**Background**

Science centres, theatres and schools ask our workshop for a small talking head whose workings visitors can watch. We build each one to order. The product is a table-top animatronic head with servos: an ape-like face with upper and lower teeth, a moving jaw and moving eyes on a rigid neck, with no cover over its workings.

**Goals**

- The mouth opens at least 15 mm at the front teeth, three times a second.
- Both eyes turn together, at least 15° up, down and to each side.
- The eyes can rise in surprise by tilting at least 5°, with the gaze held about level.
- Owners repair, re-set and add small parts with a screwdriver, keys and a spanner. They need M4 fixing points, some of them behind the neck.
- The making cost is under €900 each, with no money for tooling.

**Constraints**

- Volume: ten a year.
- Size: within 280 mm high, 130 mm wide and 220 mm deep, leads aside. Mass: under 1.2 kg.
- It stands on a table unfixed.
- The customer's controller stands apart. It has four servo channels (1 to 2 ms pulses at 50 Hz, three-pole plugs at 2.54 mm pitch) and a 5 V, 3 A USB supply.
- Use: indoors, about 100 hours a year, in short shows.
- It is handled while being set: a 10 N finger push on any free-standing end, with the head held, must leave nothing bent.
- Our shop has a spray booth, a small lathe and mill, printers, a soldering bench and hand tools. Jobbing suppliers nearby do casting, moulding, sheet work, plating, machining, powder printing and wood routing. Model and fastener dealers supply the rest.

---

**Four channels for a whole face**

The jaw needs one channel, and so does the surprise movement. That leaves two for four eye movements, so one servo rolls both eyes up and down and another turns both aside. A servo for each eye and direction would need six channels.

Plain hobby servos suit the cost aim: 0.31 N m at stall, 260°/s, 1 A stalled and about 0.25 A running. One stalled and three running take 1.75 A of the 3 A. Digital servos with metal gears would hold the gaze more finely, but four of them would take too much of the €900.

The jaw and eye loads worked out below are small against 0.31 N m. A stalled servo or a finger push, not the work, therefore sizes the structure.

**A neck that owners can rebuild**

A printed or cast neck would be quick to draw but has fixing points only where I foresee them. I use 0.8 mm steel sheet with 4.3 mm holes on a 10 mm grid and M4 bolts. The two holes in a servo's ear are 10 mm apart, so every servo is bolted by one ear to two neighbouring holes.

Laser cutting and bending need no tooling at ten a year. The pieces are tumbled and nickel-plated. The three large flanged plates weigh about 50 g each; in 1.5 mm sheet they alone would add about 130 g.

One flanged plate is the column, one the foot and one the rear foot. The feet reach 57 mm ahead of the column's front and 41 mm behind it, and are 110 mm wide. A base plate of 1.5 mm steel, bonded under them, reaches 64 mm each way. Both feet are 1.5 mm narrower than the column to make room for it. Face and jaw (about 225 g, 50 mm ahead) are balanced by the servos (about 150 g, 42 mm behind) and the eye frame (190 g, about 25 mm behind), so the centre of mass lies near the column's front, well inside the base.

The shelf that joins column and rear foot runs on behind as a ledge for the owner's parts. Shelf and eye levers stand out free, so they are of spring strip, with an inside radius of four thicknesses at any bend. A 10 N side push on the left lever's tip puts about 250 MPa into its servo plate, and soft sheet can yield at 140 MPa, so the flat servo plates are of 0.8 mm spring strip too.

**A jaw that is pulled shut and falls open**

A servo on the hinge would hide the teeth and widen the face. A push rod from the neck would drive the teeth together whenever the travel was set slightly wrong. I put the servo low on the column and run a fishing line up over a brass pulley and down to a pin in the jaw. The line only shuts the jaw; weight opens it.

- The jaw weighs about 35 g with its centre some 28 mm ahead of the hinge: 0.34 N × 28 mm = 10 N mm. The line has an arm of about 10 mm, so it needs about 1 N before friction. The servo gives 310 / 8 = 39 N at stall.
- The servo swings 24.6°. At a ratio of 0.8 the jaw turns nearly 20°, which is 19 mm at front teeth 56 mm from the hinge.
- Shutting takes 24.6 / 260 = 0.1 s unloaded.

Two spurs on the jaw bracket meet the face plate when the mouth is wide open. The servo's limit halts the jaw just before the teeth meet. Where the line passes through a hole in the cheek strip, a polished ceramic eyelet keeps it off the sheet's edge.

**Eyes on fixed stalks, pushed by rods**

Each eyeball turns on a small universal joint at the end of a fixed nylon stalk: a brass swivel on 2 mm pins. One 4 mm stainless rod reaches its top and another its side, each on a 10 mm arm. Bought ball links join them, because the links must give in two directions. A cross rod joins the two top rods and another the two side rods, and each cross rod is driven by one lever.

Servos on the eye frame could have short levers, but would add 74 g to what the fourth servo lifts. They stay on the neck, and the levers reach 44 mm and 42 mm up to their cross rods. The price is coarse control: one degree at the servo is about four at the eye. The left lever moves its rods about 38 mm per radian, so 5.1° to 5.8° gives 3.4 to 3.8 mm and about 21° at the eye.

A lever pushes to one side of its pair of rods, which tries to jam them. Only the rod next to the lever is steered, in reamed 4.05 mm holes 33 mm apart; its partner runs in cross slots. Greased, the guides take about a quarter of the drive by estimate.

**Lifting the eyes without losing the gaze**

The eye frame tilts on two bolts, and the weight of the eyes ahead of them holds it on its stop. The middle servo pulls a thread that runs over a pulley on the frame. The weight moment is about 23 N mm by estimate; over an arm of about 18 mm that is 1.3 N. Ten degrees of servo lift the frame 6°. Braided polyethylene thread is used because it hardly stretches.

The levers do not tilt with the frame, so lifting it moves the rods. The right lever's slot pushes in line with the frame's pivot and causes almost no error. The left one leans forward 24°, which rolls the eyes down by about as much as the frame lifts. An upright slot would roll them down more than twice as far.

The top guides hang from a plate on one post. A stalled left servo pushes 310 / 33 = 9.4 N, of which 4.6 N acts across the rods, 49 mm behind the post. That is 225 N mm, or about 75 MPa at the post's thread hole in 1.5 mm sheet. The push acts 40 mm off centre, so the 8.2 N along the rods also twists the post: 330 N mm, about 55 MPa in shear. Together that is about 120 MPa, below the 140 MPa where soft sheet can yield. In 0.8 mm the bending alone would give about 260 MPa, so the post is thicker. A finger's 10 N up on the top cross rod gives it 75 × 10 / 4.6 = 163 MPa, so it is of stainless sheet, which yields above 200 MPa. At the top rods' rear ends, 73 mm behind the post, the same push gives 163 × 73 / 49 = 243 MPa, so the post must be thicker still: 2 mm would bring that to 137 MPa.

**Shapes that cannot be bent**

Muzzle, gums, teeth, eyeballs and the hubs that join rods and levers are freeform. Moulds would never pay back at ten a year, so they are printed in resin, painted where colour is needed, and bonded. Stalks and eye backs take pressed pins and are sintered nylon. Pulleys and swivels are brass, because they run dry or greased on steel without bushes.

**Putting it together and keeping it running**

The foot and column come first, then the two neck sides with their servos. Face and eyes are each built aside. The yokes are bonded with the rods in their guides and the eyes looking ahead, which takes up the tolerances. Grease follows the bonding. Levers slip over the ends of the cross rods and the lines are knotted after them. Last, the head is bonded to its base plate, which would otherwise close the way up to a nut inside the neck. Owners reach that nut from behind, with the left eye servo taken off.

The four leads hang behind the neck, meet in one tie about 76 mm above the table, and end at their plugs. A servo comes off with two ear bolts once its lever or line is free and the tie is cut. The middle one also needs the throat plate off and its bed, which one M4 bolt holds, taken away. On the eye servos a 6 mm hole through the lever's bonded hub lets a screwdriver reach the horn's screw; without it the hub would have to be cut to fit a new servo.

**Check against the brief**

- Mouth opening 15 mm: met, 19 mm.
- Three times a second: to be tested. Shutting is fast enough, but opening relies on a light jaw overcoming line friction.
- Eyes 15°: met, about 21° up and down and 23° aside.
- Lift 5° with the gaze held: met at 6° on paper; thread stretch and play are to be tested.
- Hand tools and M4 points: met for the bolted pieces and all four servos. Bonded pieces must be cut free, a miss until they get screws or come as spares on their bolted carriers.
- Size: met, 243 × 128 × about 187 mm with the eyes lifted.
- Mass 1.2 kg: about 1.16 kg by estimate, 0.19 kg of it the base plate. That leaves only 40 g to spare, also for the stiffer pieces below, so they are to be added up and the head weighed.
- Standing unfixed: met at rest by the estimated masses. On its feet alone a push of about 9.5 N × 41 / 239 = 1.6 N toward the back, at the top, would tip it, and a fall from the table could hurt a child. The base plate brings that to only 11.3 N × 64 / 239 = 3.0 N, less than a finger's push, so a sheet in the box has to tell owners to stand the head further from the table's edges than it is high. The hazard stays open: a wider base would break the width limit, a longer one the mass. I have to ask the customer whether the head may be clamped. It must still be tried with visitors' knocks.
- Four channels, 5 V, 3 A: met with one servo stalled, at 1.75 A. All four servos stalled would draw 4 A, and nearly so when starting together, so the customer's controller must start them in turn and cut off a stall.
- 100 hours a year on plain bearings: to be tested.
- 10 N finger push: missed. The shelf, the left lever and its servo plate stand it, under 350 MPa in spring strip that yields near 1000 MPa. But the post can bend, and the chin arms would bend, and have to be bent back by hand. Across an eye it puts 10 × 37 / 6.3 = 59 MPa into the stalk, where sintered nylon bears about 48 MPa; downward it bends the stalk's soft bracket. Stiffer chin arms, cheek strips, rod guides, post, stalks and stalk brackets have to be worked out.
- €900: not costed, which must be done before release. Plain servos, one main sheet thickness, printed shapes and no tooling serve it.

The weak spots are mine. The servo's dead band is multiplied by four at the eye, and play adds about 2° by estimate. With the power off, the light jaw may not turn its servo back, so the mouth may stay shut.

I haven't yet drawn the stiffer chin arms, cheek strips, rod guides, post, stalks and stalk brackets into the model that follows. I won't release it until they are done.

design.py (build123d, millimetres) builds the pieces and their assembly, and ends with product, the parts list, where each made piece names the folder of its shop programs. Its other words: bodies: what moves as one, the first standing still; joins: how the copies of a body hold; joints: a tree, each at 0 in the pose drawn; flexible: thin and springy; stops: copies that meet at the end of a range; loops: pins that close a linkage; couples: gears, screws, belts and cables; cables: drawn only; order: each copy with the way it comes from, and how far; show: about six seconds of the product at work; along: threaded on before the wire is fixed; in_place: wound, tied or threaded where it sits; yearly: how many are made in a year; spec: the ratings, loads, sizes and flows of such a product; drives: what moves each axis. Part 1 of 3:

FILE: design.py
"""A talking animatronic head on a neck of perforated steel, moved by four hobby servos.

The face looks along -x. x = 0 is the front of the column, y = 0 its middle; the head's left is -y.
"""
import math
from collections import namedtuple

from build123d import *


# Construction set
T = 0.8  # sheet
BEND_R = 0.8
LEVER_T, HARD_BEND = 1, 4  # levers and shelf stand out free and are of spring strip, which bends to 4 thicknesses
PITCH = 10
HOLE = 4.3
CLOSE_FIT = 4.05  # reamed or milled, where a rod or a pivot bolt of the eye drive runs
STRIP = 10
CORNER_R = 1
THREAD = 4  # M4
HEAD_D, HEAD_H, HEAD_SLOT = 7, 2.6, 1.2  # ISO 1207
NUT_AF, NUT_H = 7, 3.2  # ISO 4032
HEX_HEAD_H = 2.8  # ISO 4017
WASHER_D, WASHER_T = 9, 0.8  # ISO 7089
PLAY = 0.3  # between pieces that don't touch
LUG_PLAY = 0.5  # beside a bent lug that turns
BOND = 0.1  # glue line

# Flanged plates
PLATE_W, PLATE_ROWS, FLANGE = 58, 5, 16
FLANGE_SLOT, FLANGE_SLOT_AT = 9, 8.5
LONG_HOLES, FACE_HOLES = 11, 5
COLUMN_Z = 1.5
COLUMN_ROW = [COLUMN_Z + PITCH * (k + 0.5) for k in range(LONG_HOLES)]
REAR_FOOT_X = 25
SHELF_END, SHELF_W = 68.5, 30
BASE_T, BASE_REACH = 1.5, 64  # base plate under the feet; it lies on the table, at z = 0

# Neck
NECK_Y = PLATE_W / 2 - T
NECK_Z0, NECK_Z1, NECK_LEG = 91.5, 189, 14
NECK_SLOT, NECK_SLOT_GAP = 43, 6
NECK_BOLT_Y = 2 * PITCH
THROAT_ROWS = 6
THROAT_Z = COLUMN_ROW[-1] + PITCH
TOP_Z, TOP_L, TOP_W, TOP_HOLE_X = 197.8, 41, 80, 6
BRACKET_SLOT = (7.5, 10)  # angle bracket, from its corner
BRACKET_HOLE = 11

# Servos: Futaba S3003
SERVO_L, SERVO_W, SERVO_UP, SERVO_DOWN, SERVO_AXIS = 40, 20, 10, 26, 10
EAR_L, EAR_T, EAR_PITCH, EAR_HOLE, EAR_NOTCH = 55.5, 2.5, 49.5, 4.4, 2.6
EAR_NEAR = SERVO_AXIS + (EAR_PITCH - SERVO_L) / 2
EAR_FAR = EAR_PITCH - EAR_NEAR
COLLAR_D, COLLAR_H, SPLINE_D, SPLINE_H, SPLINE_TEETH = 13, 1.6, 5.9, 3.8, 25
HORN_TOP, HORN_T, HORN_HUB, HORN_SCREW = 16.6, 2, 8.4, 5.4
ARM_REACH, CROSS_REACH = 16, 10  # to the outer hole
LEAD_Z, WIRE_D = 1.7 - SERVO_DOWN, 1.3
SERVO_MARGIN = 4.5  # servo plates, hole to edge
LEFT_ROW, RIGHT_ROW, MIDDLE_ROW = 168, 162, 113  # lowest holes of the plates
JAW_PLATE_X = 9.5
MIDDLE_EAR_X = 34
LEAD_NOTCH = 4.8  # in the middle servo's bed
BED_SEAT, BED_BOLT_Z = 3.3, 151.5  # what the bed's bolt clamps of it, and the bolt's height
MIDDLE_EAR_IN = NECK_Y - T - NECK_BOLT_Y  # its ear bolts lie behind the neck angle's front slot, where a driver reaches them
JAW_HORN_ANGLE = 25  # above level, so that the horn stays within 45 degrees of square to its line
MIDDLE_HORN_ANGLE = 36

# Pulleys
PULLEY_D, PULLEY_T, PULLEY_ROOT, PULLEY_HUB, PULLEY_L, PULLEY_BORE = 25, 4, 21, 9, 8.4, 4.1
PULLEY_DISH_D, PULLEY_DISH = 21, 0.8
PULLEY_SEAT_D, PULLEY_SEAT = 7.6, 1.2  # recess for the head of the axle bolt
PULLEY_LIP, PULLEY_GROOVE, PULLEY_EDGE = 0.6, 1.2, 0.3
PULLEY_PLAY = 0.2  # each side; set by the first of the axle's two nuts

# Face frame
FACE_X, FACE_Z = -20, 173
FACE_BOLT_Z = FACE_Z + PITCH
CHEEK_X, CHEEK_TOP, CHEEK_BOLT_Z, CHEEK_FLARE = -26, 205, 198.5, 30
GUSSET_Y, GUSSET_TOP, GUSSET_LOW, GUSSET_KNEE, GUSSET_NOSE, GUSSET_TURN = 26, 203, 174, -44, 17, 25
GUSSET_FLANGE_Z, GUSSET_FLANGE_TOP = 178.5, 189  # the flange ends below the cheek bolt, to let a socket onto its nut
TAB_X, TAB_Z = -37, 194.5
STRAP_Y, STRAP_END = 21, -52
BRIDGE_Z, BRIDGE_HOLES, SPACER_D = CHEEK_TOP + T, 6, 7
BROW_BOLT, BROW_END = 8, 7
CHIN_ANGLE, CHIN_BOLT, CHIN_L, HOOP_ANGLE, HOOP_HOLES = 26, 47, 64, 20, 15
CHEEK_Y = GUSSET_Y + T
CHEEK_OUT = 2 * PITCH * math.sin(math.radians(CHEEK_FLARE))
CHEEK_DROP = PITCH / 2 + 2 * PITCH * math.cos(math.radians(CHEEK_FLARE))
CHIN_Y, CHIN_Z = CHEEK_Y + CHEEK_OUT, CHEEK_BOLT_Z - CHEEK_DROP - 1.5 * PITCH
BROW_Z = BRIDGE_Z + T + BROW_BOLT + BRACKET_HOLE
BROW_BOLT_X = CHEEK_X + BRACKET_HOLE + 9

# Jaw
HINGE_X, HINGE_Z = -22.5, 142
HANGER_X, HANGER_W = -13.5, 9
JAW_Y = NECK_Y - T - NUT_H - LUG_PLAY
JAW_BACK, JAW_FRONT, JAW_DROP = 10.5, 9.5, 1  # jaw bracket, from the hinge
JAW_SHUT, JAW_OPEN = 8, 12  # degrees from the pose as drawn
JAW_SPUR_H, JAW_SPUR_BACK = 12, 8.4  # spurs of the jaw bracket, which meet the face plate when the jaw is wide open
BITE_Z, BITE_GAP = 153, 0.2
ANCHOR_X, ANCHOR_Y, ANCHOR_Z, ANCHOR_D, ANCHOR_L = -34.5, 31, 137, 2, 12  # outer end of the pin that the jaw line is knotted to
EYELET_BORE, EYELET_L, EYELET_D, EYELET_RIM_D, EYELET_RIM = 1.2, 2.5, 4.2, 6, 0.7  # lines the cheek strip's hole that the jaw line runs through

# Teeth: height from the root, half width, half thickness
TEETH = {
    "Incisor": [(0, 1.2, 1.2), (1.2, 2, 1.9), (3.5, 2.7, 2.4), (6.8, 3.2, 2.5), (9.5, 3.2, 2), (11.4, 3, 1.1), (12, 2.3, 0.5)],
    "Canine": [(0, 1.3, 1.3), (1.2, 2.2, 2.1), (3.5, 3.1, 2.8), (7.2, 3.7, 3.1), (10, 3.4, 2.6), (11.8, 2.2, 1.6), (12.5, 0.9, 0.7)],
    "Premolar": [(0, 1.5, 1.5), (1.2, 2.6, 2.4), (3.5, 3.5, 3.1), (7, 3.9, 3.4), (9.4, 3.7, 3.1), (10.6, 2.8, 2.3), (11, 1.9, 1.5)],
    "Molar": [(0, 2.4, 2.2), (1.2, 3.8, 3.1), (3.2, 4.8, 3.8), (6, 5.2, 4), (8.6, 5, 3.8), (10, 4.2, 3.1), (10.5, 3.2, 2.2)],
}
# Arches, from the back to the front: tooth, x, y
LOWER_ARCH = [("Molar", -39, 24), ("Molar", -50.5, 23), ("Premolar", -61, 20.3), ("Canine", -69, 16), ("Incisor", -75, 10), ("Incisor", -78, 3.4)]
UPPER_ARCH = [("Molar", -27.5, 24), ("Premolar", -37.5, 24), ("Premolar", -46.5, 23), ("Canine", -58, 19.5), ("Incisor", -66.5, 12), ("Incisor", -71.5, 4)]
# Gums: height at the back, slope, how far they stand outside the arch in front and at the sides
LOWER_GUM = [(130, 3, -6, -1.4), (132.4, 3.6, -3.2, 1.1), (136.8, 4.8, -0.8, 2.4), (142, 6.3, 1, 2.2), (145.4, 7.5, 1.2, 1.7), (147.4, 8, 0.5, 0.8)]
JAW_HEEL = [(-21, 135.5), (-28, 131.6), (-38, 128.4), (-21, 125)]
MOUTH_FLOOR = [(137, 4.5, -16, -13), (139, 5, -10, -8.5), (143, 6.5, -6.5, -6), (149, 8, -4.8, -5)]
UPPER_GUM = [(157.4, -4.5, 0.6, 0.8), (158.8, -4.5, 1.5, 1.7), (163.5, -3, 2.2, 2.4), (169.5, 0, 2.4, 2.8), (172.2, 0, 1.7, 2.4), (173.3, 0, 0.5, 1.2)]
PALATE = [(157, 0, -4.8, -5), (161, 0, -6.5, -6.2), (164.5, 0, -11, -9.5), (166.5, 0, -18, -14)]

# Muzzle: height, then x and half width from the cheek to the front, then x of the front
MUZZLE_BACK = -38
MUZZLE = [
    (163, 29.5, (-55, 28), (-69, 22), (-77, 12), -80),
    (166, 31.5, (-56, 30.5), (-72, 24), (-82, 13), -86),
    (171, 32, (-57, 31.5), (-75, 25), (-87, 13.5), -91.5),
    (176.5, 30.5, (-57, 29.5), (-76, 23.5), (-89, 13), -94),
    (181, 29.5, (-57, 28), (-74, 22), (-86, 12), -90.5),
    (185, 29, (-56, 28), (-71, 21.5), (-81.5, 11.5), -85.5),
    (191, 28.8, (-55, 27.5), (-69, 20), (-80, 11), -84),
    (196, 28.8, (-54, 26.5), (-67, 18), (-80, 11), -85.5),
    (201, 28.8, (-53, 25.5), (-65, 16.5), (-80, 10.5), -87),
    (207, 28, (-51, 23.5), (-62, 14), (-77, 8), -83),
    (210.5, 25, (-50, 20), (-60, 11), (-70, 5.5), -75),
    (214, 15, (-49, 12), (-57, 8), (-63, 4), -66),
    (217, 9, (-48, 7.5), (-54, 5.5), (-58.5, 3), -60.5),
    (220, 5, (-48, 4.5), (-53, 3.5), (-56, 2), -57),
]
MUZZLE_EDGE = [(-46, 160), (-43.5, 167), (-45, 173), (-47, 184), (-41.6, 187.5), (-42.2, 191), (-42.2, 202), (-44, 207), (-49, 211), (-54, 218), (-54.5, 222)]
# Nose and nostrils: place along, middle and half size each way
NOSE = [(189, -77, 0, 4, 6), (191, -76.5, 0, 6.4, 12), (195, -76, 0, 8.6, 15.8), (201, -76, 0, 10, 14.8), (205.5, -75, 0, 8.6, 11.4), (208, -73.5, 0, 4.6, 5.5)]
NOSTRIL = [(-89, 8.5, 195, 4.4, 4.8), (-82.5, 7.2, 196, 3.6, 4), (-79, 6.4, 196.6, 2.4, 2.8), (-77.5, 6, 197, 1, 1.2)]
# Folds of the skin, in side view: below the eye, beside the nose and above the lip
FOLDS = [[(-54.5, 208), (-57.5, 203), (-59.5, 196), (-59, 188)], [(-62, 210), (-65, 204), (-67.5, 195), (-68.5, 188), (-67, 182)], [(-49, 176), (-57, 174.5), (-68, 175), (-78, 178), (-84, 182)]]
FOLD_R, FOLD_DEPTH = 7, 0.5

# Eye frame: u runs rearward along the rods, v across, w up, from its pivot
PIVOT_X, PIVOT_Z, FRAME_TILT = 36, 204.5, 5
FRAME_LIFT = 6  # degrees that the middle servo's thread raises the frame
CRADLE_Y = 32
FRAME_LEG_V = CRADLE_Y - T - NUT_H - LUG_PLAY
BAR_U, BAR_V, DECK_W = -18, 38.5, 6.5
GUIDE_L, GUIDE_RISE = 34, 6.5
GUIDE_SLOT_L, GUIDE_SLOT_W = 5.4, 4.2  # across, for the rod that is further from its lever
EYE_U, EYE_W, EYE_R = -78, 10, 14
EYE_V, EYE_ARM = 22, 10  # half the eyes' spacing, and the links' arm on an eye
TOP_ROD_W, SIDE_ROD_W = EYE_W + EYE_ARM, DECK_W + GUIDE_RISE
CROWN_W = TOP_ROD_W + GUIDE_RISE + NUT_H
CROWN_U, CROWN_L, CROWN_SPAN = -13, 40, 54
POST_T, POST_FRONT = 1.5, 8  # the crown post alone carries the top guides against the left eye servo, so it is of thicker, stainless sheet
POST_EYE_D, POST_EYE_W = 2, 22  # its hole for the thread
WHEEL_U, WHEEL_V, WHEEL_W = 7, 0.8, 13.5  # groove of the upper pulley
WHEEL_NOTCH_V = -7.5  # lets the pulley out sideways
WHEEL_LUG_V = WHEEL_V - PULLEY_T / 2 + PULLEY_L + PULLEY_PLAY + NUT_H
ROD_D, ROD_L, CROSS_ROD_L, ROD_CHAMFER = 4, 94, 75, 0.4
ROD_FLAT_L, ROD_STUD_AT = 7, 3  # the front end is halved and tapped across for its ball stud
TOP_CROSS_U, TOP_CROSS_V, SIDE_CROSS_U, SIDE_CROSS_V, CROSS_GAP = 23, -43, 41, -24, 4.6
IRIS_D, IRIS_SEAT, IRIS_APEX = 18, 9.7, 15
BACK_H, BACK_CROWN = 5.5, 6.2
BACK_THROAT, BACK_FLARE = 2.4, 32  # half the opening for the stalk, and its angle
SPIGOT, SPIGOT_L, SPIGOT_R = 13.2, 4.5, 2  # square; it centres the eyeball on its back
MOAT_IN, MOAT_OUT, MOAT = 8, 12, 0.5  # groove in the eyeball that clears the ball links and takes spare glue
SWIVEL_D, SWIVEL_H, SWIVEL_BACK = 7, 8.5, 2.4
SWIVEL_POCKET = [(-2.4, 2.5), (0.8, 2.5), (SWIVEL_BACK, 3.6)]  # place along, half height
PIN_D, PIN_BORE, PIN_L, TRUNNION_L = 2, 2.05, 6, 4  # ISO 2338 pins, which run in the reamed brass swivel
PIN_SEAT = 1.95  # in sintered nylon, cleared by hand with a drill of this size; the pins are pressed in dry, and walls shut them in at their ends
STALK_L, STALK_FLAT_L, STALK_FLAT = 48, 8, 1.3  # the flat clocks it in its putty
TONGUE_T, TONGUE_H, TONGUE_L, TONGUE_R, RUN = 2.2, 2.8, 8, 2.15, 0.15  # the stalk's end inside the eye
SADDLE_FRONT, SADDLE_BACK, SADDLE_W, SADDLE_H = -4, 3.4, 13.6, 7.5  # the stalk's putty reaches round the leg of its bracket

# Eye links: model ball links on M2 ball studs, which swing 38 degrees each way
BALL_U = 3  # the eye's balls lie this far behind its centre, so that its two axes hardly disturb each other
BALL_D, STUD_NECK, STUD_COLLAR, STUD_COLLAR_H, STUD_SEAT, STUD_KEY = 4, 1.6, 3.4, 0.6, 3.2, 1.5
STUD_D, STUD_PITCH, STUD_THREAD = 2, 0.4, 3
INSERT_D, INSERT_L, INSERT_HOLE_L, BOSS_D, BOSS_L = 3, 3, 4, 5.8, 5
RING_D, RING_T, RING_NECK, SHANK_D, SHANK_FROM, SHANK_TO, SHANK_THREAD = 6, 1.8, 2.6, 3.8, 5.5, 12, 6
LINK_L, LINK_SCREW_L, LINK_WINDOW = 31, 16, 4.8
LINK_WRAP = [(6.5, 2.8), (9, 3.8), (14, 4.5), (20, 4.4), (24, 3.9), (26.5, 3.1)]

# Levers. Each drives its cross rod by a short slot that leans forward from upright: its angle, and its ends from the rod as drawn.
# The right slot pushes in line with the eye frame's pivot, so that it neither tips the frame nor slides its rods when the frame lifts.
LEFT_EYE, RIGHT_EYE = (24, 1.9, -4.1), (4, 2.4, -6.4)
LEVER_TIP, LEVER_L, LEVER_SLOT, LEFT_LEVER_W = 7, 42, (-10, -26.5), 11
LEVER_Z, LEVER_KNEES, LEVER_INSET, LEFT_LEVER_ANGLE = 17.5, (-31.5, -16), 5, 16

STALK_PUTTY = [(-15.5, 0, -0.5, 3.4, 4), (-14, 0, -1, 4.8, 5.2), (-8, 0, -2, 5.6, 6.2), (-2, 0, -3.2, 6, 7.4), (0, 0, -3.4, 5.7, 7.4)]
TOP_YOKE = [(-18, 0, 0, 3, 3), (-15, 0, 0, 4.6, 4.8), (-8, 0, 0.4, 5.8, 6.4), (0, 0, 1.6, 6, 7), (6, 0, 1.6, 5.4, 6), (12, 0, 0.3, 3.2, 3.4)]
SIDE_YOKE = [(-25, 0, 0, 3, 3), (-22, 0, -0.4, 4, 4.2), (-13, 0, -1.4, 4.6, 5.4), (-3, 0, -2.4, 5.2, 6.4), (3, 0, -2.6, 5.2, 6.4), (8, 0, -1.2, 3.6, 4.4), (9.5, 0, -0.6, 2.2, 2.6)]
PUTTY_DISC = [(14, 1, -0.8, 13.6, 13.2), (15.2, 1, -0.8, 14.6, 13.8), (17.2, 1, -0.8, 15, 14), (19.4, 1, -0.8, 14.2, 13.2), (20.6, 1, -0.8, 12, 11)]
DISC_PEAK = [(4, -4.5, 17.5, 8.4, 2.8), (10, -4.8, 17.6, 7.8, 2.7), (15, -5.2, 17.8, 7, 2.3), (17.5, -5.4, 18, 6.4, 1.6)]  # where it climbs the lever
SHEATH = [(-5.5, 0, 17.3, 4.5, 2.4), (-3, 0, 17.2, 7.4, 3.8), (4, 0, 17.2, 7.8, 4.2), (18, 0, 17.4, 7, 3.8), (32, 0, 17.8, 6.4, 3), (38, 0, 17.9, 6.1, 2.2)]
BED_UPPER = [(126, 8.5, 30, 3, 3), (129, 8.5, 30, 6.4, 6), (138, 8, 30, 7.6, 6.8), (150, 7, 30, 8.6, 6.6), (155.5, 7.5, 30, 8.4, 5.4), (157, 7.5, 30, 7.4, 4)]
BED_LOWER = [(98, 11, 29.5, 4, 2), (103, 10, 29.5, 7, 3.4), (112, 9.6, 29.5, 8, 4.4), (121, 11, 29.5, 10.4, 5.2), (131, 10.5, 29.5, 9, 4.8), (138, 10, 29.5, 6, 3)]
BED_WING = [(12, 28, 125, 4.5, 11), (20, 28, 126.5, 6, 12.4), (29, 28, 128, 6.4, 11.6), (34.5, 28, 128, 6, 11.4), (36.5, 28, 128, 4.6, 10.2)]

# Leads
TIE_AT, TIE_WAY, TIE_BORE = (68, -14, 76), (0.72, -0.4, -0.56), 7.4
PLUG_L, PLUG_W, PLUG_T, PLUG_PITCH = 14, 7.8, 2.6, 2.54
PLUGS = [((71, -47), 90), ((-8, -70), 185), ((-6, -82), 178), ((0, -94), 172)]  # where each lies, and its heading

X, Y, Z = Vector(1, 0, 0), Vector(0, 1, 0), Vector(0, 0, 1)
SIDES = (-1, 1)


def lean(angle):
    """The direction that leans rearward from upright by angle."""
    return Vector(math.sin(math.radians(angle)), 0, math.cos(math.radians(angle)))


def place(at, x=X, z=Z):
    return Plane(origin=at, x_dir=x, z_dir=z).location


def row(count, middle=0):
    return [middle + PITCH * (k - (count - 1) / 2) for k in range(count)]


def grid(first, second):
    return [(a, b) for a in first for b in second]


def side_plane(y):
    """Sketch plane at y, with x and z as its coordinates."""
    return Plane.XZ.offset(-y)


def folded(plane, *path, t=T, r=BEND_R):
    """Section of a bent strip. The metal lies to the left of the path."""
    path = [Vector(*p) for p in path]
    ways = [(b - a).normalized() for a, b in zip(path, path[1:])]
    lefts = [Vector(-w.Y, w.X) for w in (ways[0], *ways, ways[-1])]
    other = [p + (a + b) * (t / (1 + a.dot(b))) for p, a, b in zip(path, lefts, lefts[1:])]
    with BuildSketch(plane) as section:
        with BuildLine():
            Polyline(*path, *other[::-1], close=True)
        make_face()
        for p, q, a, b in zip(path[1:], other[1:], ways, ways[1:]):
            outer, inner = (p, q) if a.cross(b).Z > 0 else (q, p)
            fillet(section.vertices().sort_by_distance(outer)[0], r + t)
            fillet(section.vertices().sort_by_distance(inner)[0], r)
    return section.sketch


def pierce(plane, spots, length=0, turn=0, depth=1.5 * T, d=HOLE):
    """Holes, or slots of that length, through the sheet at plane."""
    with BuildSketch(plane) as holes:
        with Locations(*spots):
            if length > d:
                SlotOverall(length, d, rotation=turn)
            else:
                Circle(d / 2)
    extrude(holes.sketch, amount=depth, both=True, mode=Mode.SUBTRACT)


def round_end(plane, centre, turn, width=STRIP, depth=1.5 * T):
    """Rounds the end of a strip about centre; turn is the way it points."""
    with BuildSketch(plane) as corners:
        with Locations(Location(centre, turn)):
            Rectangle(width / 2 + 0.1, width + 0.2, align=(Align.MIN, Align.CENTER))
            Circle(width / 2, mode=Mode.SUBTRACT)
    extrude(corners.sketch, amount=depth, both=True, mode=Mode.SUBTRACT)


def trim(plane, *corners, depth=100, mode=Mode.SUBTRACT):
    with BuildSketch(plane) as outline:
        with BuildLine():
            Polyline(*corners, close=True)
        make_face()
    extrude(outline.sketch, amount=depth, both=True, mode=mode)


def block(x, y, z, mode=Mode.SUBTRACT):
    """A box between the pairs x, y and z."""
    with Locations([(sum(x) / 2, sum(y) / 2, sum(z) / 2)]):
        Box(*(abs(b - a) for a, b in (x, y, z)), mode=mode)


def lump(plane, rows, full=2.0):
    """A hand-formed body, lofted through ovals along the plane's normal. full: 2 is an ellipse, more is squarer."""
    with BuildPart() as body:
        for along, a, b, half_a, half_b in rows:
            turns = [math.radians(22.5 * k) for k in range(16)]
            reach = [(abs(math.cos(t)) ** full + abs(math.sin(t)) ** full) ** (-1 / full) for t in turns]
            with BuildSketch(plane.offset(along)):
                with BuildLine():
                    Spline(*[(a + half_a * r * math.cos(t), b + half_b * r * math.sin(t)) for t, r in zip(turns, reach)], periodic=True)
                make_face()
        loft()
    return body.part


# ---- Foot and neck

def flanged_plate(holes, wide=PLATE_W, slot_at=FLANGE_SLOT_AT):
    half = wide / 2
    with BuildPart() as plate:
        extrude(folded(Plane.YZ, (-half, FLANGE), (-half, 0), (half, 0), (half, FLANGE)), amount=holes * PITCH / 2, both=True)
        pierce(Plane.XY, grid(row(holes), row(PLATE_ROWS)))
        for side in SIDES:
            pierce(side_plane(side * half), grid(row(holes), [slot_at]), FLANGE_SLOT, 90)
    return plate.part


def make_flanged_plate():
    return flanged_plate(LONG_HOLES)


def make_foot_plate():
    """Narrower than the column, and with lower slots, by the base plate that it stands on."""
    return flanged_plate(LONG_HOLES, PLATE_W - BASE_T, FLANGE_SLOT_AT - BASE_T)


def make_face_plate():
    return flanged_plate(FACE_HOLES)


def flat_plate(columns, rows, margin=STRIP / 2):
    """Its first hole is the origin."""
    middle = ((columns - 1) * PITCH / 2, (rows - 1) * PITCH / 2)
    with BuildPart() as plate:
        with BuildSketch():
            with Locations(middle):
                RectangleRounded(2 * (middle[0] + margin), 2 * (middle[1] + margin), CORNER_R)
                with GridLocations(PITCH, PITCH, columns, rows):
                    Circle(HOLE / 2, mode=Mode.SUBTRACT)
        extrude(amount=T)
    return plate.part


def make_throat_plate():
    return flat_plate(PLATE_ROWS, THROAT_ROWS, SERVO_MARGIN)


def make_wide_servo_plate():
    return flat_plate(3, 3, SERVO_MARGIN)


def make_narrow_servo_plate():
    return flat_plate(2, 3, SERVO_MARGIN)


def make_middle_servo_plate():
    ear, end = MIDDLE_EAR_X - FLANGE_SLOT_AT, MIDDLE_EAR_IN + SERVO_MARGIN
    with BuildPart() as plate:
        extrude(folded(Plane.XY.offset(PITCH), (-SERVO_MARGIN, 0), (ear, 0), (ear, end)), amount=PITCH + SERVO_MARGIN, both=True)
        pierce(side_plane(0), grid(row(3, PITCH), row(3, PITCH)))
        pierce(Plane.YZ.offset(ear), grid([MIDDLE_EAR_IN], row(3, PITCH)))
    return plate.part


def make_shelf():
    bolt = COLUMN_ROW[6] - PLATE_W
    with BuildPart() as shelf:
        extrude(folded(Plane.XZ, (0, bolt + STRIP / 2), (0, 0), (SHELF_END - T, 0), r=HARD_BEND * T), amount=SHELF_W / 2, both=True)
        pierce(Plane.XY, grid(row(6, REAR_FOOT_X + FLANGE_SLOT_AT + PITCH / 2 - T), row(3)))
        pierce(Plane.YZ, grid(row(3), [bolt]))  # its flange on the column
    return shelf.part


def make_base_plate():
    with BuildPart() as base:
        with BuildSketch():
            RectangleRounded(2 * BASE_REACH, 2 * BASE_REACH, STRIP / 2)
        extrude(amount=BASE_T)
    return base.part


def make_neck_angle():
    slots = [side * (NECK_SLOT + NECK_SLOT_GAP) / 2 for side in SIDES]
    with BuildPart() as angle:
        extrude(folded(Plane.XY, (0, NECK_LEG), (0, 0), (NECK_LEG, 0)), amount=(NECK_Z1 - NECK_Z0) / 2, both=True)
        pierce(side_plane(0), grid([FLANGE_SLOT_AT - T], slots), NECK_SLOT, 90)
        pierce(Plane.YZ, grid([NECK_Y - NECK_BOLT_Y], slots), NECK_SLOT, 90)
    return angle.part


def make_neck_top():
    bolt, half = FACE_BOLT_Z - TOP_Z, PLATE_ROWS * PITCH / 2
    with BuildPart() as top:
        extrude(folded(Plane.XZ, (TOP_L, 0), (0, 0), (0, bolt - STRIP / 2)), amount=TOP_W / 2, both=True)
        for side in SIDES:
            block((-1, 3 * T), (side * half, side * TOP_W), (1, bolt - STRIP))
        pierce(Plane.XY, grid(row(4, TOP_HOLE_X + 1.5 * PITCH), row(5)) + grid(row(3, TOP_HOLE_X + 2 * PITCH), (-3 * PITCH, 3 * PITCH)))
        pierce(Plane.YZ, grid(row(PLATE_ROWS), [bolt]))
    return top.part


def make_angle_bracket():
    """The slotted leg runs along x, the leg with the round hole along z."""
    near, far = BRACKET_SLOT
    with BuildPart() as bracket:
        extrude(folded(Plane.XZ, (0, BRACKET_HOLE + STRIP / 2), (0, 0), (far + STRIP / 2, 0)), amount=STRIP / 2, both=True)
        round_end(Plane.XY, (far, 0), 0)
        round_end(Plane.YZ, (0, BRACKET_HOLE), 90)
        pierce(Plane.XY, [((near + far) / 2, 0)], far - near + HOLE)
        pierce(Plane.YZ, [(0, BRACKET_HOLE)])
    return bracket.part


def make_pulley():
    """The groove's middle is at z = 0, the hub toward -z."""
    rim, face, lip, root, edge = PULLEY_D / 2, PULLEY_T / 2, PULLEY_LIP, PULLEY_GROOVE / 2, PULLEY_EDGE
    bore, hub, seat, back = PULLEY_BORE / 2, PULLEY_HUB / 2, PULLEY_SEAT_D / 2, PULLEY_T / 2 - PULLEY_L
    with BuildPart() as pulley:
        with BuildSketch(Plane.XZ):
            with BuildLine():
                Polyline((bore, back), (hub - edge, back), (hub, back + edge), (hub, -face), (rim, -face), (rim, lip - face), (PULLEY_ROOT / 2, -root), (PULLEY_ROOT / 2, root),
                         (rim, face - lip), (rim, face), (PULLEY_DISH_D / 2 + PULLEY_DISH, face), (PULLEY_DISH_D / 2, face - PULLEY_DISH),
                         (hub + PULLEY_DISH, face - PULLEY_DISH), (hub, face), (seat, face), (seat, face - PULLEY_SEAT), (bore, face - PULLEY_SEAT), close=True)
            make_face()
        revolve(axis=Axis.Z)
    return pulley.part


def make_servo_bed():
    servo = MIDDLE_SERVO.position
    with BuildPart() as bed:
        add(lump(Plane.XY, BED_LOWER, 2.6))
        add(lump(Plane.XY, BED_UPPER, 2.6))
        add(lump(Plane.YZ, BED_WING, 3.4))
        block((-5, NECK_LEG + T + PLAY), (0, NECK_Y), (90, 160))
        block((-5, FLANGE + PLAY), (0, PLATE_W / 2), (90, COLUMN_Z + LONG_HOLES * PITCH + PLAY))
        block((0, 50), (0, servo.Y + SERVO_AXIS), (90, 160))
        block((0, 50), (0, NECK_Y), (servo.Z + SERVO_W / 2 + 3, 160))
        block((MIDDLE_EAR_X - BOND, 50), (0, servo.Y + SERVO_AXIS + (EAR_L - SERVO_L) / 2 + PLAY), (servo.Z - SERVO_W / 2 - PLAY, servo.Z + SERVO_W / 2 + PLAY))
        with BuildSketch(side_plane(NECK_Y)):  # notch, open to the front: the lead is laid in with its plug on
            with Locations((servo.X + LEAD_Z - PITCH, servo.Z)):
                SlotCenterToCenter(2 * PITCH, LEAD_NOTCH)
        extrude(amount=12, both=True, mode=Mode.SUBTRACT)
        with Locations((FLANGE_SLOT_AT, NECK_Y + BED_SEAT + 5, BED_BOLT_Z)):  # its bolt, with the head sunk
            Cylinder(HEAD_D / 2 + PLAY, 10, rotation=(90, 0, 0), mode=Mode.SUBTRACT)
            Cylinder(HOLE / 2, 20, rotation=(90, 0, 0), mode=Mode.SUBTRACT)
    return bed.part


# ---- Face

def strip(holes, last=0):
    """Its first hole is the origin; last lengthens it by a slot in place of the last hole."""
    span = (holes - 1) * PITCH
    with BuildPart() as flat:
        with BuildSketch():
            with Locations(((span + last) / 2, 0)):
                SlotCenterToCenter(span + last, STRIP)
        extrude(amount=T)
        pierce(Plane.XY, grid(row(holes - 1, (span - PITCH) / 2), [0]))
        pierce(Plane.XY, [(span + last / 2, 0)], HOLE + last)
    return flat.part


def make_tab():
    return strip(2)


def make_cross_strip():
    return strip(5)


def make_bridge_strip():
    return strip(BRIDGE_HOLES + 1, TOP_HOLE_X - CHEEK_X - 3 * PITCH)


def make_cheek_strip():
    """The right one; its top bolt is the origin."""
    top, knee, end = CHEEK_TOP - CHEEK_BOLT_Z, -PITCH / 2, -CHEEK_DROP - 3 * PITCH
    flare = Plane((0, 0, knee), x_dir=X, z_dir=Rot(CHEEK_FLARE, 0, 0).y_axis.direction)
    with BuildPart() as cheek:
        extrude(folded(Plane.YZ, (CHEEK_OUT, end), (CHEEK_OUT, -CHEEK_DROP), (0, knee), (0, top), (STRIP / 2 + PLAY - CHEEK_Y, top)), amount=STRIP / 2, both=True)
        round_end(side_plane(CHEEK_OUT), (0, end + STRIP / 2), -90)
        pierce(side_plane(CHEEK_OUT), grid([0], row(3, end + 1.5 * PITCH)))
        pierce(flare, grid([0], row(2, PITCH)))
        pierce(side_plane(0), [(0, 0)])
        pierce(Plane.XY.offset(top), grid([0], row(2, 1.5 * PITCH - CHEEK_Y)))
    return cheek.part


def gusset_nose():
    """Where the gussets end under the muzzle, in plan."""
    return GUSSET_KNEE - GUSSET_NOSE * math.cos(math.radians(GUSSET_TURN)), GUSSET_Y - GUSSET_NOSE * math.sin(math.radians(GUSSET_TURN))


def make_right_gusset():
    nose, back = gusset_nose(), FACE_X - 3 * T
    front = Plane((GUSSET_KNEE, GUSSET_Y, 0), x_dir=Rot(0, 0, GUSSET_TURN).x_axis.direction, z_dir=-Rot(0, 0, GUSSET_TURN).y_axis.direction)
    with BuildPart() as gusset:
        extrude(folded(Plane.XY.offset(GUSSET_LOW), (FACE_X, NECK_BOLT_Y - STRIP / 2), (FACE_X, GUSSET_Y), (GUSSET_KNEE, GUSSET_Y), nose), amount=GUSSET_TOP - GUSSET_LOW, dir=Z)
        trim(side_plane(0), (0, GUSSET_FLANGE_Z), (back, GUSSET_FLANGE_Z), (back, GUSSET_LOW), (GUSSET_KNEE + 2, 184), (nose[0] - 5, 184), (nose[0] - 5, 170), (0, 170))
        block((back, 0), (0, 2 * GUSSET_Y), (GUSSET_FLANGE_TOP, GUSSET_TOP + 1))
        trim(front, (-2, GUSSET_TOP), (-GUSSET_NOSE, GUSSET_TOP - 5), (-GUSSET_NOSE, 190), (-2, 184), (-2, 180), (-25, 180), (-25, 210), (-2, 210), depth=2 * T)
        pierce(side_plane(GUSSET_Y), [(CHEEK_X, CHEEK_BOLT_Z), (TAB_X, TAB_Z), (TAB_X + 4, TAB_Z - PITCH)])
        pierce(front, [(-6, TAB_Z), (-12.5, TAB_Z)])
        pierce(Plane.YZ.offset(FACE_X), [(NECK_BOLT_Y, FACE_BOLT_Z)])
    return gusset.part


def make_left_gusset():
    with BuildPart() as gusset:
        add(mirror(make_right_gusset(), Plane.XZ, mode=Mode.PRIVATE))
    return gusset.part


def make_palate_strap():
    """Carries the upper denture; its middle hole is the origin."""
    end, half = STRAP_END - FACE_X, STRIP / 2
    with BuildPart() as strap:
        extrude(folded(Plane.XY.offset(-half), (end, -STRAP_Y), (0, -STRAP_Y), (0, STRAP_Y), (end, STRAP_Y)), amount=18, dir=Z)
        trim(side_plane(0), (1, -half), (1, half), (-5, half), (end, 13), (end, 3), (-20, -half), mode=Mode.INTERSECT)
        for side in SIDES:
            pierce(side_plane(side * STRAP_Y), [(-10.5, 2), (-20, 5)])
        pierce(Plane.YZ, grid(row(3), [0]))
    return strap.part


def make_brow_strip():
    """Its top front corner is the origin."""
    front, bolt = CHEEK_X - 2 * PITCH + BRACKET_HOLE, -BRACKET_HOLE - T
    with BuildPart() as brow:
        extrude(folded(Plane.XZ, (BROW_END - front, 0), (0, 0), (0, bolt - STRIP / 2)), amount=STRIP / 2, both=True)
        round_end(Plane.YZ, (0, bolt), -90)
        pierce(Plane.YZ, [(0, bolt)])
        pierce(Plane.XY, grid(row(4, BROW_BOLT_X - front - PITCH / 2), [0]))
    return brow.part


def make_chin_arm():
    with BuildPart() as arm:
        with BuildSketch():
            Circle(STRIP / 2)
            Rectangle(CHIN_L, STRIP, align=(Align.MIN, Align.CENTER))
        extrude(amount=T)
        pierce(Plane.XY, [(0, 0), (CHIN_BOLT, 0)])
        pierce(Plane.XY, [(CHIN_BOLT / 2, 0)], CHIN_BOLT - 14)
        pierce(Plane.XY, [(CHIN_BOLT + PITCH, 0)], FLANGE_SLOT)
    return arm.part


def make_chin_hoop():
    """The origin lies midway between its end holes."""
    radius = CHIN_Y - T / 2
    leg = ((HOOP_HOLES - 1) * PITCH - math.pi * radius) / 2
    with BuildPart() as hoop:
        with BuildSketch():
            with Locations((-leg, 0)):
                Circle(CHIN_Y)
                Circle(CHIN_Y - T, mode=Mode.SUBTRACT)
                Rectangle(2 * CHIN_Y, 3 * CHIN_Y, align=(Align.MIN, Align.CENTER), mode=Mode.SUBTRACT)
            with Locations(*[(-leg, side * radius) for side in SIDES]):
                Rectangle(leg + STRIP / 2, T, align=(Align.MIN, Align.CENTER))
        extrude(amount=STRIP / 2, both=True)
        for side in SIDES:
            round_end(side_plane(side * radius), (0, 0), 0)
            pierce(side_plane(side * radius), [(0, 0), (-PITCH, 0)])
        for along in row(HOOP_HOLES - 4):
            out = Vector(-math.cos(along / radius), math.sin(along / radius), 0)
            pierce(Plane(out * radius - X * leg, z_dir=out), [(0, 0)])
    return hoop.part


def make_jaw_hanger():
    """The hinge is the origin."""
    across, up, half = HANGER_X - HINGE_X, FACE_Z - HINGE_Z, HANGER_W / 2
    with BuildPart() as hanger:
        with BuildSketch() as outline:
            with Locations((across / 2, 0)):
                SlotCenterToCenter(across, HANGER_W)
            with Locations((across, up / 2)):
                SlotCenterToCenter(up, HANGER_W, rotation=90)
            fillet(outline.vertices().sort_by_distance((across - half, half))[0], CORNER_R)
        extrude(amount=T)
        pierce(Plane.XY, [(0, 0), *grid([across], row(3, up - PITCH))])
    return hanger.part


def make_jaw_bracket():
    """The middle of the hinge is the origin."""
    opened, top = math.radians(JAW_OPEN), STRIP / 2 - JAW_DROP
    spur = (FACE_X + T - HINGE_X + JAW_SPUR_H * math.sin(opened)) / math.cos(opened)
    with BuildPart() as bracket:
        extrude(folded(Plane.XY.offset(-JAW_DROP), (-JAW_FRONT, -JAW_Y), (JAW_BACK, -JAW_Y), (JAW_BACK, JAW_Y), (-JAW_FRONT, JAW_Y)), amount=STRIP / 2, both=True)
        for side in SIDES:
            trim(side_plane(side * (JAW_Y - T / 2)), (spur - 1.3, top), (JAW_SPUR_BACK, top), (JAW_SPUR_BACK, JAW_SPUR_H), (spur, JAW_SPUR_H), depth=T / 2, mode=Mode.ADD)
            pierce(side_plane(side * JAW_Y), [(0, 0)])
        pierce(Plane.YZ.offset(JAW_BACK), grid(row(3), [-JAW_DROP]))
    return bracket.part


def tooth(kind, grow=0):
    rows = TEETH[kind]
    with BuildPart() as body:
        for z, wide, thick in rows:
            with BuildSketch(Plane.XY.offset(z - rows[-1][0])):
                Ellipse(wide + grow, thick + grow)
        loft()
    return body.part


def cusped(kind):
    """A cheek tooth, with its fissure."""
    with BuildPart() as body:
        add(tooth(kind))
        with Locations((0, 0, 1.3)):
            Cylinder(2, 12, rotation=(0, 90, 0), mode=Mode.SUBTRACT)
        if kind == "Molar":
            with Locations((0, 0, 1.1)):
                Cylinder(1.6, 12, rotation=(90, 0, 0), mode=Mode.SUBTRACT)
    return body.part


def make_incisor():
    return tooth("Incisor")


def make_canine():
    return tooth("Canine")


def make_premolar():
    return cusped("Premolar")


def make_molar():
    return cusped("Molar")


def tooth_places(arch, lower):
    """Kind and place of each tooth of an arch, with its tip on the bite."""
    line = [Vector(arch[0][1] + PITCH, arch[0][2]), *(Vector(x, y) for _, x, y in arch), Vector(arch[-1][1], -arch[-1][2])]
    hinge = Pos(HINGE_X, 0, HINGE_Z)
    opened = hinge * Rot(0, -JAW_SHUT, 0) * hinge.inverse() if lower else Location()
    return [(kind, opened * place((x, side * y, BITE_Z - BITE_GAP * lower), Vector((b - a).X, side * (b - a).Y), Z if lower else -Z))
            for side in SIDES for (kind, x, y), a, b in zip(arch, line, line[2:])]


def arch_body(arch, back, rows):
    """A body that follows an arch of teeth, from its back at x = back."""
    long, wide = back - arch[-1][1], arch[0][2]
    with BuildPart() as body:
        for z, slope, front, sides in rows:
            half = [(0, wide + sides), *(((x - back) * (long + front) / long, y * (wide + sides) / wide) for _, x, y in arch)]
            with BuildSketch(Plane((back, 0, z), x_dir=lean(90 - slope), z_dir=lean(-slope))):
                with BuildLine():
                    Spline(*half, *[(x, -y) for x, y in half[::-1]])
                    Line((0, -half[0][1]), half[0])
                make_face()
        loft()
    return body.part


def make_lower_gum():
    with BuildPart() as gum:
        add(arch_body(LOWER_ARCH, HINGE_X, LOWER_GUM))
        add(arch_body(LOWER_ARCH, HINGE_X + 2, MOUTH_FLOOR), mode=Mode.SUBTRACT)
        trim(side_plane(0), *JAW_HEEL)
        for kind, at in tooth_places(LOWER_ARCH, True):
            add(at * tooth(kind, BOND), mode=Mode.SUBTRACT)
        for side in SIDES:  # slit for the bracket, and room for the hinge's nut and bolt
            block((HINGE_X - JAW_FRONT - BOND, HINGE_X + 2), (side * (JAW_Y - T - BOND), side * (JAW_Y + BOND)), (HINGE_Z - JAW_DROP - STRIP / 2 - BOND, HINGE_Z + STRIP))
            with Locations((HINGE_X, side * (JAW_Y + 4), HINGE_Z)):
                Cylinder(4.6, 8, rotation=(90, 0, 0), mode=Mode.SUBTRACT)
                Cylinder(2.5, 15, rotation=(90, 0, 0), mode=Mode.SUBTRACT)
        with Locations((ANCHOR_X, ANCHOR_Y - ANCHOR_L / 2, ANCHOR_Z)):
            Cylinder(ANCHOR_D / 2 + BOND, ANCHOR_L + 2 * BOND, rotation=(90, 0, 0), mode=Mode.SUBTRACT)
    return gum.part


def make_upper_gum():
    back, seat = FACE_X - T - BOND, FACE_Z - STRIP / 2
    with BuildPart() as gum:
        add(arch_body(UPPER_ARCH, back, UPPER_GUM))
        add(arch_body(UPPER_ARCH, back + 2, PALATE), mode=Mode.SUBTRACT)
        for kind, at in tooth_places(UPPER_ARCH, False):
            add(at * tooth(kind, BOND), mode=Mode.SUBTRACT)
        for side in SIDES:  # grooves for the strap, and room for its bolts
            block((STRAP_END, back + 1), (side * (STRAP_Y - T - BOND), side * (STRAP_Y + BOND)), (seat, seat + STRIP))
        block((back - HEAD_H - 1, back + 1), (-STRAP_Y, STRAP_Y), (seat, seat + STRIP))
    return gum.part


def fold(skin, path, side):
    """The stroke of a round tool along path; it runs out at both ends."""
    hits = [max(skin.find_intersection_points(Axis((x, 0, z), Y * side)), key=lambda hit: side * hit[0].Y) for x, z in path]
    depths = [-FOLD_DEPTH / 2, *[FOLD_DEPTH] * (len(path) - 2), -FOLD_DEPTH / 2]
    with BuildPart() as stroke:
        with BuildLine():
            line = Spline(*[at + out * (FOLD_R - depth) for (at, out), depth in zip(hits, depths)])
        with BuildSketch(Plane(line @ 0, x_dir=(line % 0).cross(hits[0][1].cross(line % 0)), z_dir=line % 0)):
            Circle(FOLD_R)
        sweep(path=line)
    return stroke.part


def make_muzzle():
    nose_x, nose_y = gusset_nose()
    with BuildPart() as room:  # for the gussets
        plan = [(MUZZLE_BACK + 1, GUSSET_Y + BOND), (GUSSET_KNEE, GUSSET_Y + BOND), (nose_x - 1, nose_y - 0.3)]
        trim(Plane.XY.offset(FACE_Z + 16), *plan, *[(x, -y) for x, y in plan[::-1]], depth=16, mode=Mode.ADD)
        trim(side_plane(0), (0, GUSSET_TOP + PLAY), (GUSSET_KNEE - 3, GUSSET_TOP + PLAY), (nose_x - 2, GUSSET_TOP - 4.5), (nose_x - 2, 220), (0, 220))
    with BuildPart() as muzzle:
        for z, cheek, *sides, front in MUZZLE:
            half = [(MUZZLE_BACK, cheek), *sides]
            with BuildSketch(Plane.XY.offset(z)):
                with BuildLine():
                    add(Edge.make_spline([*half, (front, 0), *[(x, -y) for x, y in half[::-1]]], parameters=list(range(9))))
                    Line((MUZZLE_BACK, -cheek), half[0])
                make_face()
        skin = loft()
        for path, side in grid(FOLDS, SIDES):
            add(fold(skin, path, side), mode=Mode.SUBTRACT)
        add(lump(Plane.XY, NOSE))
        trim(side_plane(0), *MUZZLE_EDGE, (0, MUZZLE_EDGE[-1][1]), (0, MUZZLE_EDGE[0][1]))
        with Locations(*[eye_place(side).position for side in SIDES]):
            Sphere(IRIS_APEX + 0.7, rotation=(0, 0, 20), mode=Mode.SUBTRACT)
        for side in SIDES:
            add(lump(Plane.YZ, [(x, side * y, z, wide, high) for x, y, z, wide, high in NOSTRIL]), mode=Mode.SUBTRACT)
        for side in SIDES:  # seats of the tabs
            with BuildSketch(side_plane(side * (GUSSET_Y + NUT_H + 2))):
                with Locations((TAB_X - PITCH / 2, TAB_Z)):
                    SlotCenterToCenter(PITCH, STRIP + 2 * PLAY)
            extrude(amount=2, both=True, mode=Mode.SUBTRACT)
        add(room.part, mode=Mode.SUBTRACT)
        add(arch_body(UPPER_ARCH, FACE_X - T, [(z, 0, 3, 3.3) for z in (BITE_Z, UPPER_GUM[-1][0] + PLAY)]), mode=Mode.SUBTRACT)
        block((CHEEK_X - 3.5 * PITCH - PLAY, 0), (-STRIP / 2 - BOND, STRIP / 2 + BOND), (BRIDGE_Z - BOND, BRIDGE_Z + T + BOND))
        block((CHEEK_X - 2.5 * PITCH - PLAY, 0), (-STRIP / 2 - PLAY, STRIP / 2 + PLAY), (GUSSET_TOP - 4, BRIDGE_Z + 2 * T + HEAD_H + PLAY))
    return muzzle.part


# ---- Eyes

def make_cradle():
    """The eye frame's pivot stands on it; the middle of its underside is the origin."""
    high = PIVOT_Z - TOP_Z
    with BuildPart() as cradle:
        extrude(folded(Plane.YZ, (-CRADLE_Y, high + STRIP / 2), (-CRADLE_Y, 0), (CRADLE_Y, 0), (CRADLE_Y, high + STRIP / 2)), amount=STRIP / 2, both=True)
        for side in SIDES:
            round_end(side_plane(side * CRADLE_Y), (0, high), 90)
            pierce(side_plane(side * CRADLE_Y), [(0, high)])
        pierce(Plane.XY, grid([0], row(5)))
    return cradle.part


def make_eye_frame():
    """Its square lugs are the stop on the neck top, its round ones the pivot."""
    front, back, half, relief = BAR_U - STRIP / 2, BAR_U + STRIP / 2, STRIP / 2, 1.5
    tilt = math.radians(FRAME_TILT)
    stop = (TOP_Z - PIVOT_Z + back * math.sin(tilt)) / math.cos(tilt)
    with BuildPart() as frame:
        extrude(folded(Plane.YZ.offset(BAR_U), (BAR_V, stop), (BAR_V, DECK_W), (-BAR_V, DECK_W), (-BAR_V, stop)), amount=half, both=True)
        extrude(folded(Plane.YZ.offset(back + relief), (FRAME_LEG_V, -half), (FRAME_LEG_V, DECK_W), (-FRAME_LEG_V, DECK_W), (-FRAME_LEG_V, -half)), amount=half - back - relief, dir=X)
        block((back, back + relief), (3 - FRAME_LEG_V, FRAME_LEG_V - 3), (DECK_W - T, DECK_W), Mode.ADD)
        block((WHEEL_U - PULLEY_D / 2 - 1, WHEEL_U + half), (WHEEL_NOTCH_V, WHEEL_LUG_V + 3), (0, DECK_W + 1))
        extrude(folded(Plane.YZ.offset(WHEEL_U), (WHEEL_LUG_V, WHEEL_W + half), (WHEEL_LUG_V, DECK_W - T), (FRAME_LEG_V - 5, DECK_W - T)), amount=half, both=True)
        round_end(side_plane(WHEEL_LUG_V), (WHEEL_U, WHEEL_W), 90)
        pierce(side_plane(WHEEL_LUG_V), [(WHEEL_U, WHEEL_W)])
        for side in SIDES:
            pierce(side_plane(side * BAR_V), [(BAR_U, -1.5)])
            pierce(side_plane(side * FRAME_LEG_V), [(0, 0)], d=CLOSE_FIT)
            with BuildSketch(side_plane(side * FRAME_LEG_V)):
                Rectangle(STRIP, STRIP, align=(Align.MIN, Align.MAX))
                Circle(half, mode=Mode.SUBTRACT)
            extrude(amount=1.5 * T, both=True, mode=Mode.SUBTRACT)
            pierce(Plane.XY.offset(DECK_W), [(BAR_U, side * (EYE_V + k * EYE_ARM)) for k in (-1, 0, 1)] + grid(row(2, BAR_U + 1.5 * PITCH - 1), [side * (EYE_V - 2)]))
        pierce(Plane.XY.offset(DECK_W), [(BAR_U, 0)])
    return frame.part


def rod_guide(length, d):
    """A double angle strip; the middle of its underside is the origin."""
    end, high = GUIDE_L / 2, GUIDE_RISE + STRIP / 2
    with BuildPart() as guide:
        extrude(folded(Plane.XZ, (-end, high), (-end, 0), (end, 0), (end, high)), amount=STRIP / 2, both=True)
        for side in SIDES:
            round_end(Plane.YZ.offset(side * end), (0, GUIDE_RISE), 90)
            pierce(Plane.YZ.offset(side * end), [(0, GUIDE_RISE)], length, d=d)
        pierce(Plane.XY, grid(row(3), [0]))
    return guide.part


def make_rod_guide():
    """For the rod next to the lever, which alone steers its pair: the lever pushes half a guide's length off that rod, so the pair slides up to a friction of 0.6."""
    return rod_guide(CLOSE_FIT, CLOSE_FIT)


def make_slotted_guide():
    """For the other rod, which it carries and leaves free sideways."""
    return rod_guide(GUIDE_SLOT_L, GUIDE_SLOT_W)


def make_crown_post():
    """Its lower bolt is the origin."""
    front, high, through = -POST_FRONT, CROWN_W - DECK_W, 1.5 * POST_T
    with BuildPart() as post:
        extrude(folded(Plane.XZ, (STRIP / 2, high), (front, high), (front, 0), (STRIP / 2, 0), t=POST_T, r=POST_T), amount=STRIP / 2, both=True)
        for z in (0, high):
            round_end(Plane.XY.offset(z), (0, 0), 0, depth=through)
            pierce(Plane.XY.offset(z), [(0, 0)], depth=through)
        pierce(Plane.YZ.offset(front), [(0, POST_EYE_W - DECK_W)], depth=through, d=POST_EYE_D)
    return post.part


def make_crown_plate():
    with BuildPart() as crown:
        with BuildSketch():
            RectangleRounded(CROWN_L, CROWN_SPAN, CORNER_R)
            with GridLocations(PITCH, EYE_V / 2, 4, 5):
                Circle(HOLE / 2, mode=Mode.SUBTRACT)
        extrude(amount=T)
    return crown.part


def make_cross_rod():
    with BuildPart() as rod:
        Cylinder(ROD_D / 2, CROSS_ROD_L, align=(Align.CENTER, Align.CENTER, Align.MAX))
        chamfer(rod.edges().filter_by(GeomType.CIRCLE), ROD_CHAMFER)
    return rod.part

def make_eye_rod():
    """Its front end is the origin; the flat looks along x."""
    with BuildPart() as rod:
        Cylinder(ROD_D / 2, ROD_L, align=(Align.CENTER, Align.CENTER, Align.MAX))
        chamfer(rod.edges().filter_by(GeomType.CIRCLE), ROD_CHAMFER)
        block((0, ROD_D), (-ROD_D, ROD_D), (-ROD_FLAT_L, 0))
        with Locations(place((0, 0, -ROD_STUD_AT), Y, X)):
            Hole(STUD_D / 2)
    return rod.part


def yoke(rows, cross, rod_end):
    """Joins an eye rod, along x, to a cross rod at height cross."""
    with BuildPart() as putty:
        add(lump(Plane.YZ, rows, 2.3))
        with Locations((rod_end - 30, 0, 0)):
            Cylinder(ROD_D / 2 + BOND, 60, rotation=(0, 90, 0), mode=Mode.SUBTRACT)
        with Locations((0, 0, cross)):
            Cylinder(ROD_D / 2 + BOND, 20, rotation=(90, 0, 0), mode=Mode.SUBTRACT)
    return putty.part


def make_top_yoke():
    return yoke(TOP_YOKE, CROSS_GAP, 20)


def make_side_yoke():
    return yoke(SIDE_YOKE, -CROSS_GAP, SIDE_BALL_U - ROD_STUD_AT + ROD_L - SIDE_CROSS_U + BOND)


def stalk_tail(end, grow=0):
    """The stalk's round part, up to its end at x = end."""
    with BuildPart() as tail:
        with BuildSketch(Plane.YZ.offset(end)):
            Circle(ROD_D / 2 + grow)
        extrude(amount=TONGUE_L - STALK_L)
        block((end - STALK_FLAT_L + 2 * grow, end), (-ROD_D, ROD_D), (STALK_FLAT + grow, ROD_D))
    return tail.part


def make_stalk_putty():
    """Its back, on the stalk's axis, is the origin. Its saddle slides up the bracket's leg until it meets the eye frame."""
    end, top = EYE_U + STALK_L - (BAR_U - BRACKET_SLOT[0]), DECK_W - T - EYE_W
    with BuildPart() as putty:
        block((SADDLE_FRONT, SADDLE_BACK), (-SADDLE_W / 2, SADDLE_W / 2), (top - SADDLE_H, top), Mode.ADD)
        fillet(putty.edges() - putty.edges().group_by(Axis.Z)[-1], 1.2)
        add(lump(Plane.YZ, STALK_PUTTY, 3))
        block((0, T + BOND), (-STRIP / 2 - BOND, STRIP / 2 + BOND), (top - 2 * SADDLE_H, top))
        add(stalk_tail(end, BOND), mode=Mode.SUBTRACT)
    return putty.part


def make_stalk():
    """The eye's centre is the origin."""
    with BuildPart() as stalk:
        with BuildSketch(Plane.XZ):  # tongue of the eye's universal joint
            Circle(TONGUE_R)
            Rectangle(TONGUE_L + 1, TONGUE_H, align=(Align.MIN, Align.CENTER))
        extrude(amount=TONGUE_T / 2, both=True)
        chamfer(stalk.edges().filter_by(Plane.XZ), 0.5)
        add(stalk_tail(STALK_L))
        Cylinder(PIN_SEAT / 2, ROD_D, rotation=(90, 0, 0), mode=Mode.SUBTRACT)
    return stalk.part


def make_swivel():
    """Cross of the eye's universal joint. Its pocket flares for the swing of the stalk's tongue"""
    with BuildPart() as swivel:
        Cylinder(SWIVEL_D / 2, SWIVEL_H)
        block((SWIVEL_BACK, SWIVEL_D), (-SWIVEL_D, SWIVEL_D), (-SWIVEL_H, SWIVEL_H))
        for x, half in SWIVEL_POCKET:
            with BuildSketch(Plane.YZ.offset(x)):
                SlotOverall(2 * half, TONGUE_T + 2 * RUN, rotation=90)
        loft(ruled=True, mode=Mode.SUBTRACT)
        Cylinder(PIN_BORE / 2, 2 * SWIVEL_H, mode=Mode.SUBTRACT)
        Cylinder(PIN_BORE / 2, 2 * SWIVEL_D, rotation=(90, 0, 0), mode=Mode.SUBTRACT)
    return swivel.part


def make_eyeball():
    with BuildPart() as eyeball:
        with BuildSketch():
            Circle(EYE_R)
            Rectangle(2 * EYE_R, 2 * EYE_R, align=(Align.MAX, Align.MIN), mode=Mode.INTERSECT)
            with Locations((-IRIS_SEAT, 0)):
                Rectangle(EYE_R, IRIS_D / 2 + BOND, align=(Align.MAX, Align.MIN), mode=Mode.SUBTRACT)
            with Locations((0, MOAT_IN)):
                Rectangle(MOAT, MOAT_OUT - MOAT_IN, align=(Align.MAX, Align.MIN), mode=Mode.SUBTRACT)
        revolve(axis=Axis.X)
        with BuildSketch(Plane.YZ):  # socket for the spigot; its walls keep the trunnion pins in
            RectangleRounded(SPIGOT + 2 * BOND, SPIGOT + 2 * BOND, SPIGOT_R + BOND)
        extrude(amount=-SPIGOT_L - PLAY, mode=Mode.SUBTRACT)
    return eyeball.part


def make_eye_back():
    """It carries the whole joint: the swivel on two trunnion pins, and a ball stud in a brass insert for each link. Its inside is"""
    with BuildPart() as boss:
        Cylinder(BOSS_D / 2, STUD_SEAT + BOSS_L, align=(Align.CENTER, Align.CENTER, Align.MAX))
        fillet(boss.edges().sort_by(Axis.Z)[0], 1.5)
    with BuildPart() as back:
        with BuildSketch():
            with BuildLine():
                Polyline((BACK_H, BACK_CROWN), (BACK_H, 0), (0, 0), (0, EYE_R), (1, EYE_R - 0.1))
                ThreePointArc((1, EYE_R - 0.1), (3.8, 10.6), (BACK_H, BACK_CROWN))
            make_face()
        revolve(axis=Axis.X)
        for ball in EYE_BALLS:
            add(ball * boss.part)
        block((0, EYE_R), (-LINK_WINDOW, STUD_SEAT), (SPIGOT / 2, EYE_R))
        block((0, EYE_R), (SPIGOT / 2, EYE_R), (-LINK_WINDOW, STUD_SEAT))
        with Locations(*EYE_BALLS):
            Cylinder(BALL_D / 2 + RUN, EYE_R, align=(Align.CENTER, Align.CENTER, Align.MIN), mode=Mode.SUBTRACT)  # way in for the stud and its key
            Cylinder(INSERT_D / 2, STUD_SEAT + INSERT_HOLE_L, align=(Align.CENTER, Align.CENTER, Align.MAX), mode=Mode.SUBTRACT)
        with BuildSketch(Plane.YZ):
            RectangleRounded(SPIGOT, SPIGOT, SPIGOT_R)
        extrude(amount=-SPIGOT_L)
        chamfer(back.edges().group_by(Axis.X)[0], 0.4)
        block((-SPIGOT_L, SWIVEL_D / 2), (-SWIVEL_D / 2 - PLAY, SWIVEL_D / 2 + PLAY), (-SWIVEL_H / 2 - RUN, SWIVEL_H / 2 + RUN))
        for x in (0, BACK_H):
            with BuildSketch(Plane.YZ.offset(x)):
                Rectangle(*[2 * (BACK_THROAT + x * math.tan(math.radians(BACK_FLARE)))] * 2)
        loft(mode=Mode.SUBTRACT)
        Cylinder(PIN_SEAT / 2, SPIGOT, mode=Mode.SUBTRACT)
        block((0, PIN_D / 2 + RUN), (-PIN_D, PIN_D), (-EYE_R, -SPIGOT / 2))  # way in for the lower pin
    return back.part


def make_link_wrap():
    (front, _), (back, _), bore, core = LINK_WRAP[0], LINK_WRAP[-1], SHANK_D / 2 + BOND, STUD_D / 2 + RUN
    with BuildPart() as wrap:
        with BuildSketch():
            with BuildLine():
                Spline(*LINK_WRAP)
                Polyline(LINK_WRAP[-1], (back, bore), (LINK_L - SHANK_TO, bore), (LINK_L - SHANK_TO, core), (SHANK_TO, core), (SHANK_TO, bore), (front, bore), LINK_WRAP[0])
            make_face()
        revolve(axis=Axis.X)
    return wrap.part


def lever_holes(eye, turn, d, end):
    """The cross rod's slot, and the long slot as far as end."""
    _, upper, lower = eye
    pierce(Plane.XY, [(0, 0)], upper - lower + d, turn, 2 * LEVER_INSET, d)
    pierce(Plane.XY, [((LEVER_SLOT[0] + end) / 2, 0)], LEVER_SLOT[0] - end + HOLE, depth=2 * LEVER_INSET)


def make_right_lever(slot=CLOSE_FIT):
    """The middle of the cross rod's slot is the origin."""
    with BuildPart() as lever:
        with BuildSketch():
            Rectangle(LEVER_L, STRIP, align=(Align.MAX, Align.CENTER))
            SlotCenterToCenter(RIGHT_EYE[1] - RIGHT_EYE[2], STRIP - 1, rotation=RIGHT_SLOT_TURN)
        extrude(amount=LEVER_T)
        lever_holes(RIGHT_EYE, RIGHT_SLOT_TURN, slot, LEVER_SLOT[1])
    return lever.part
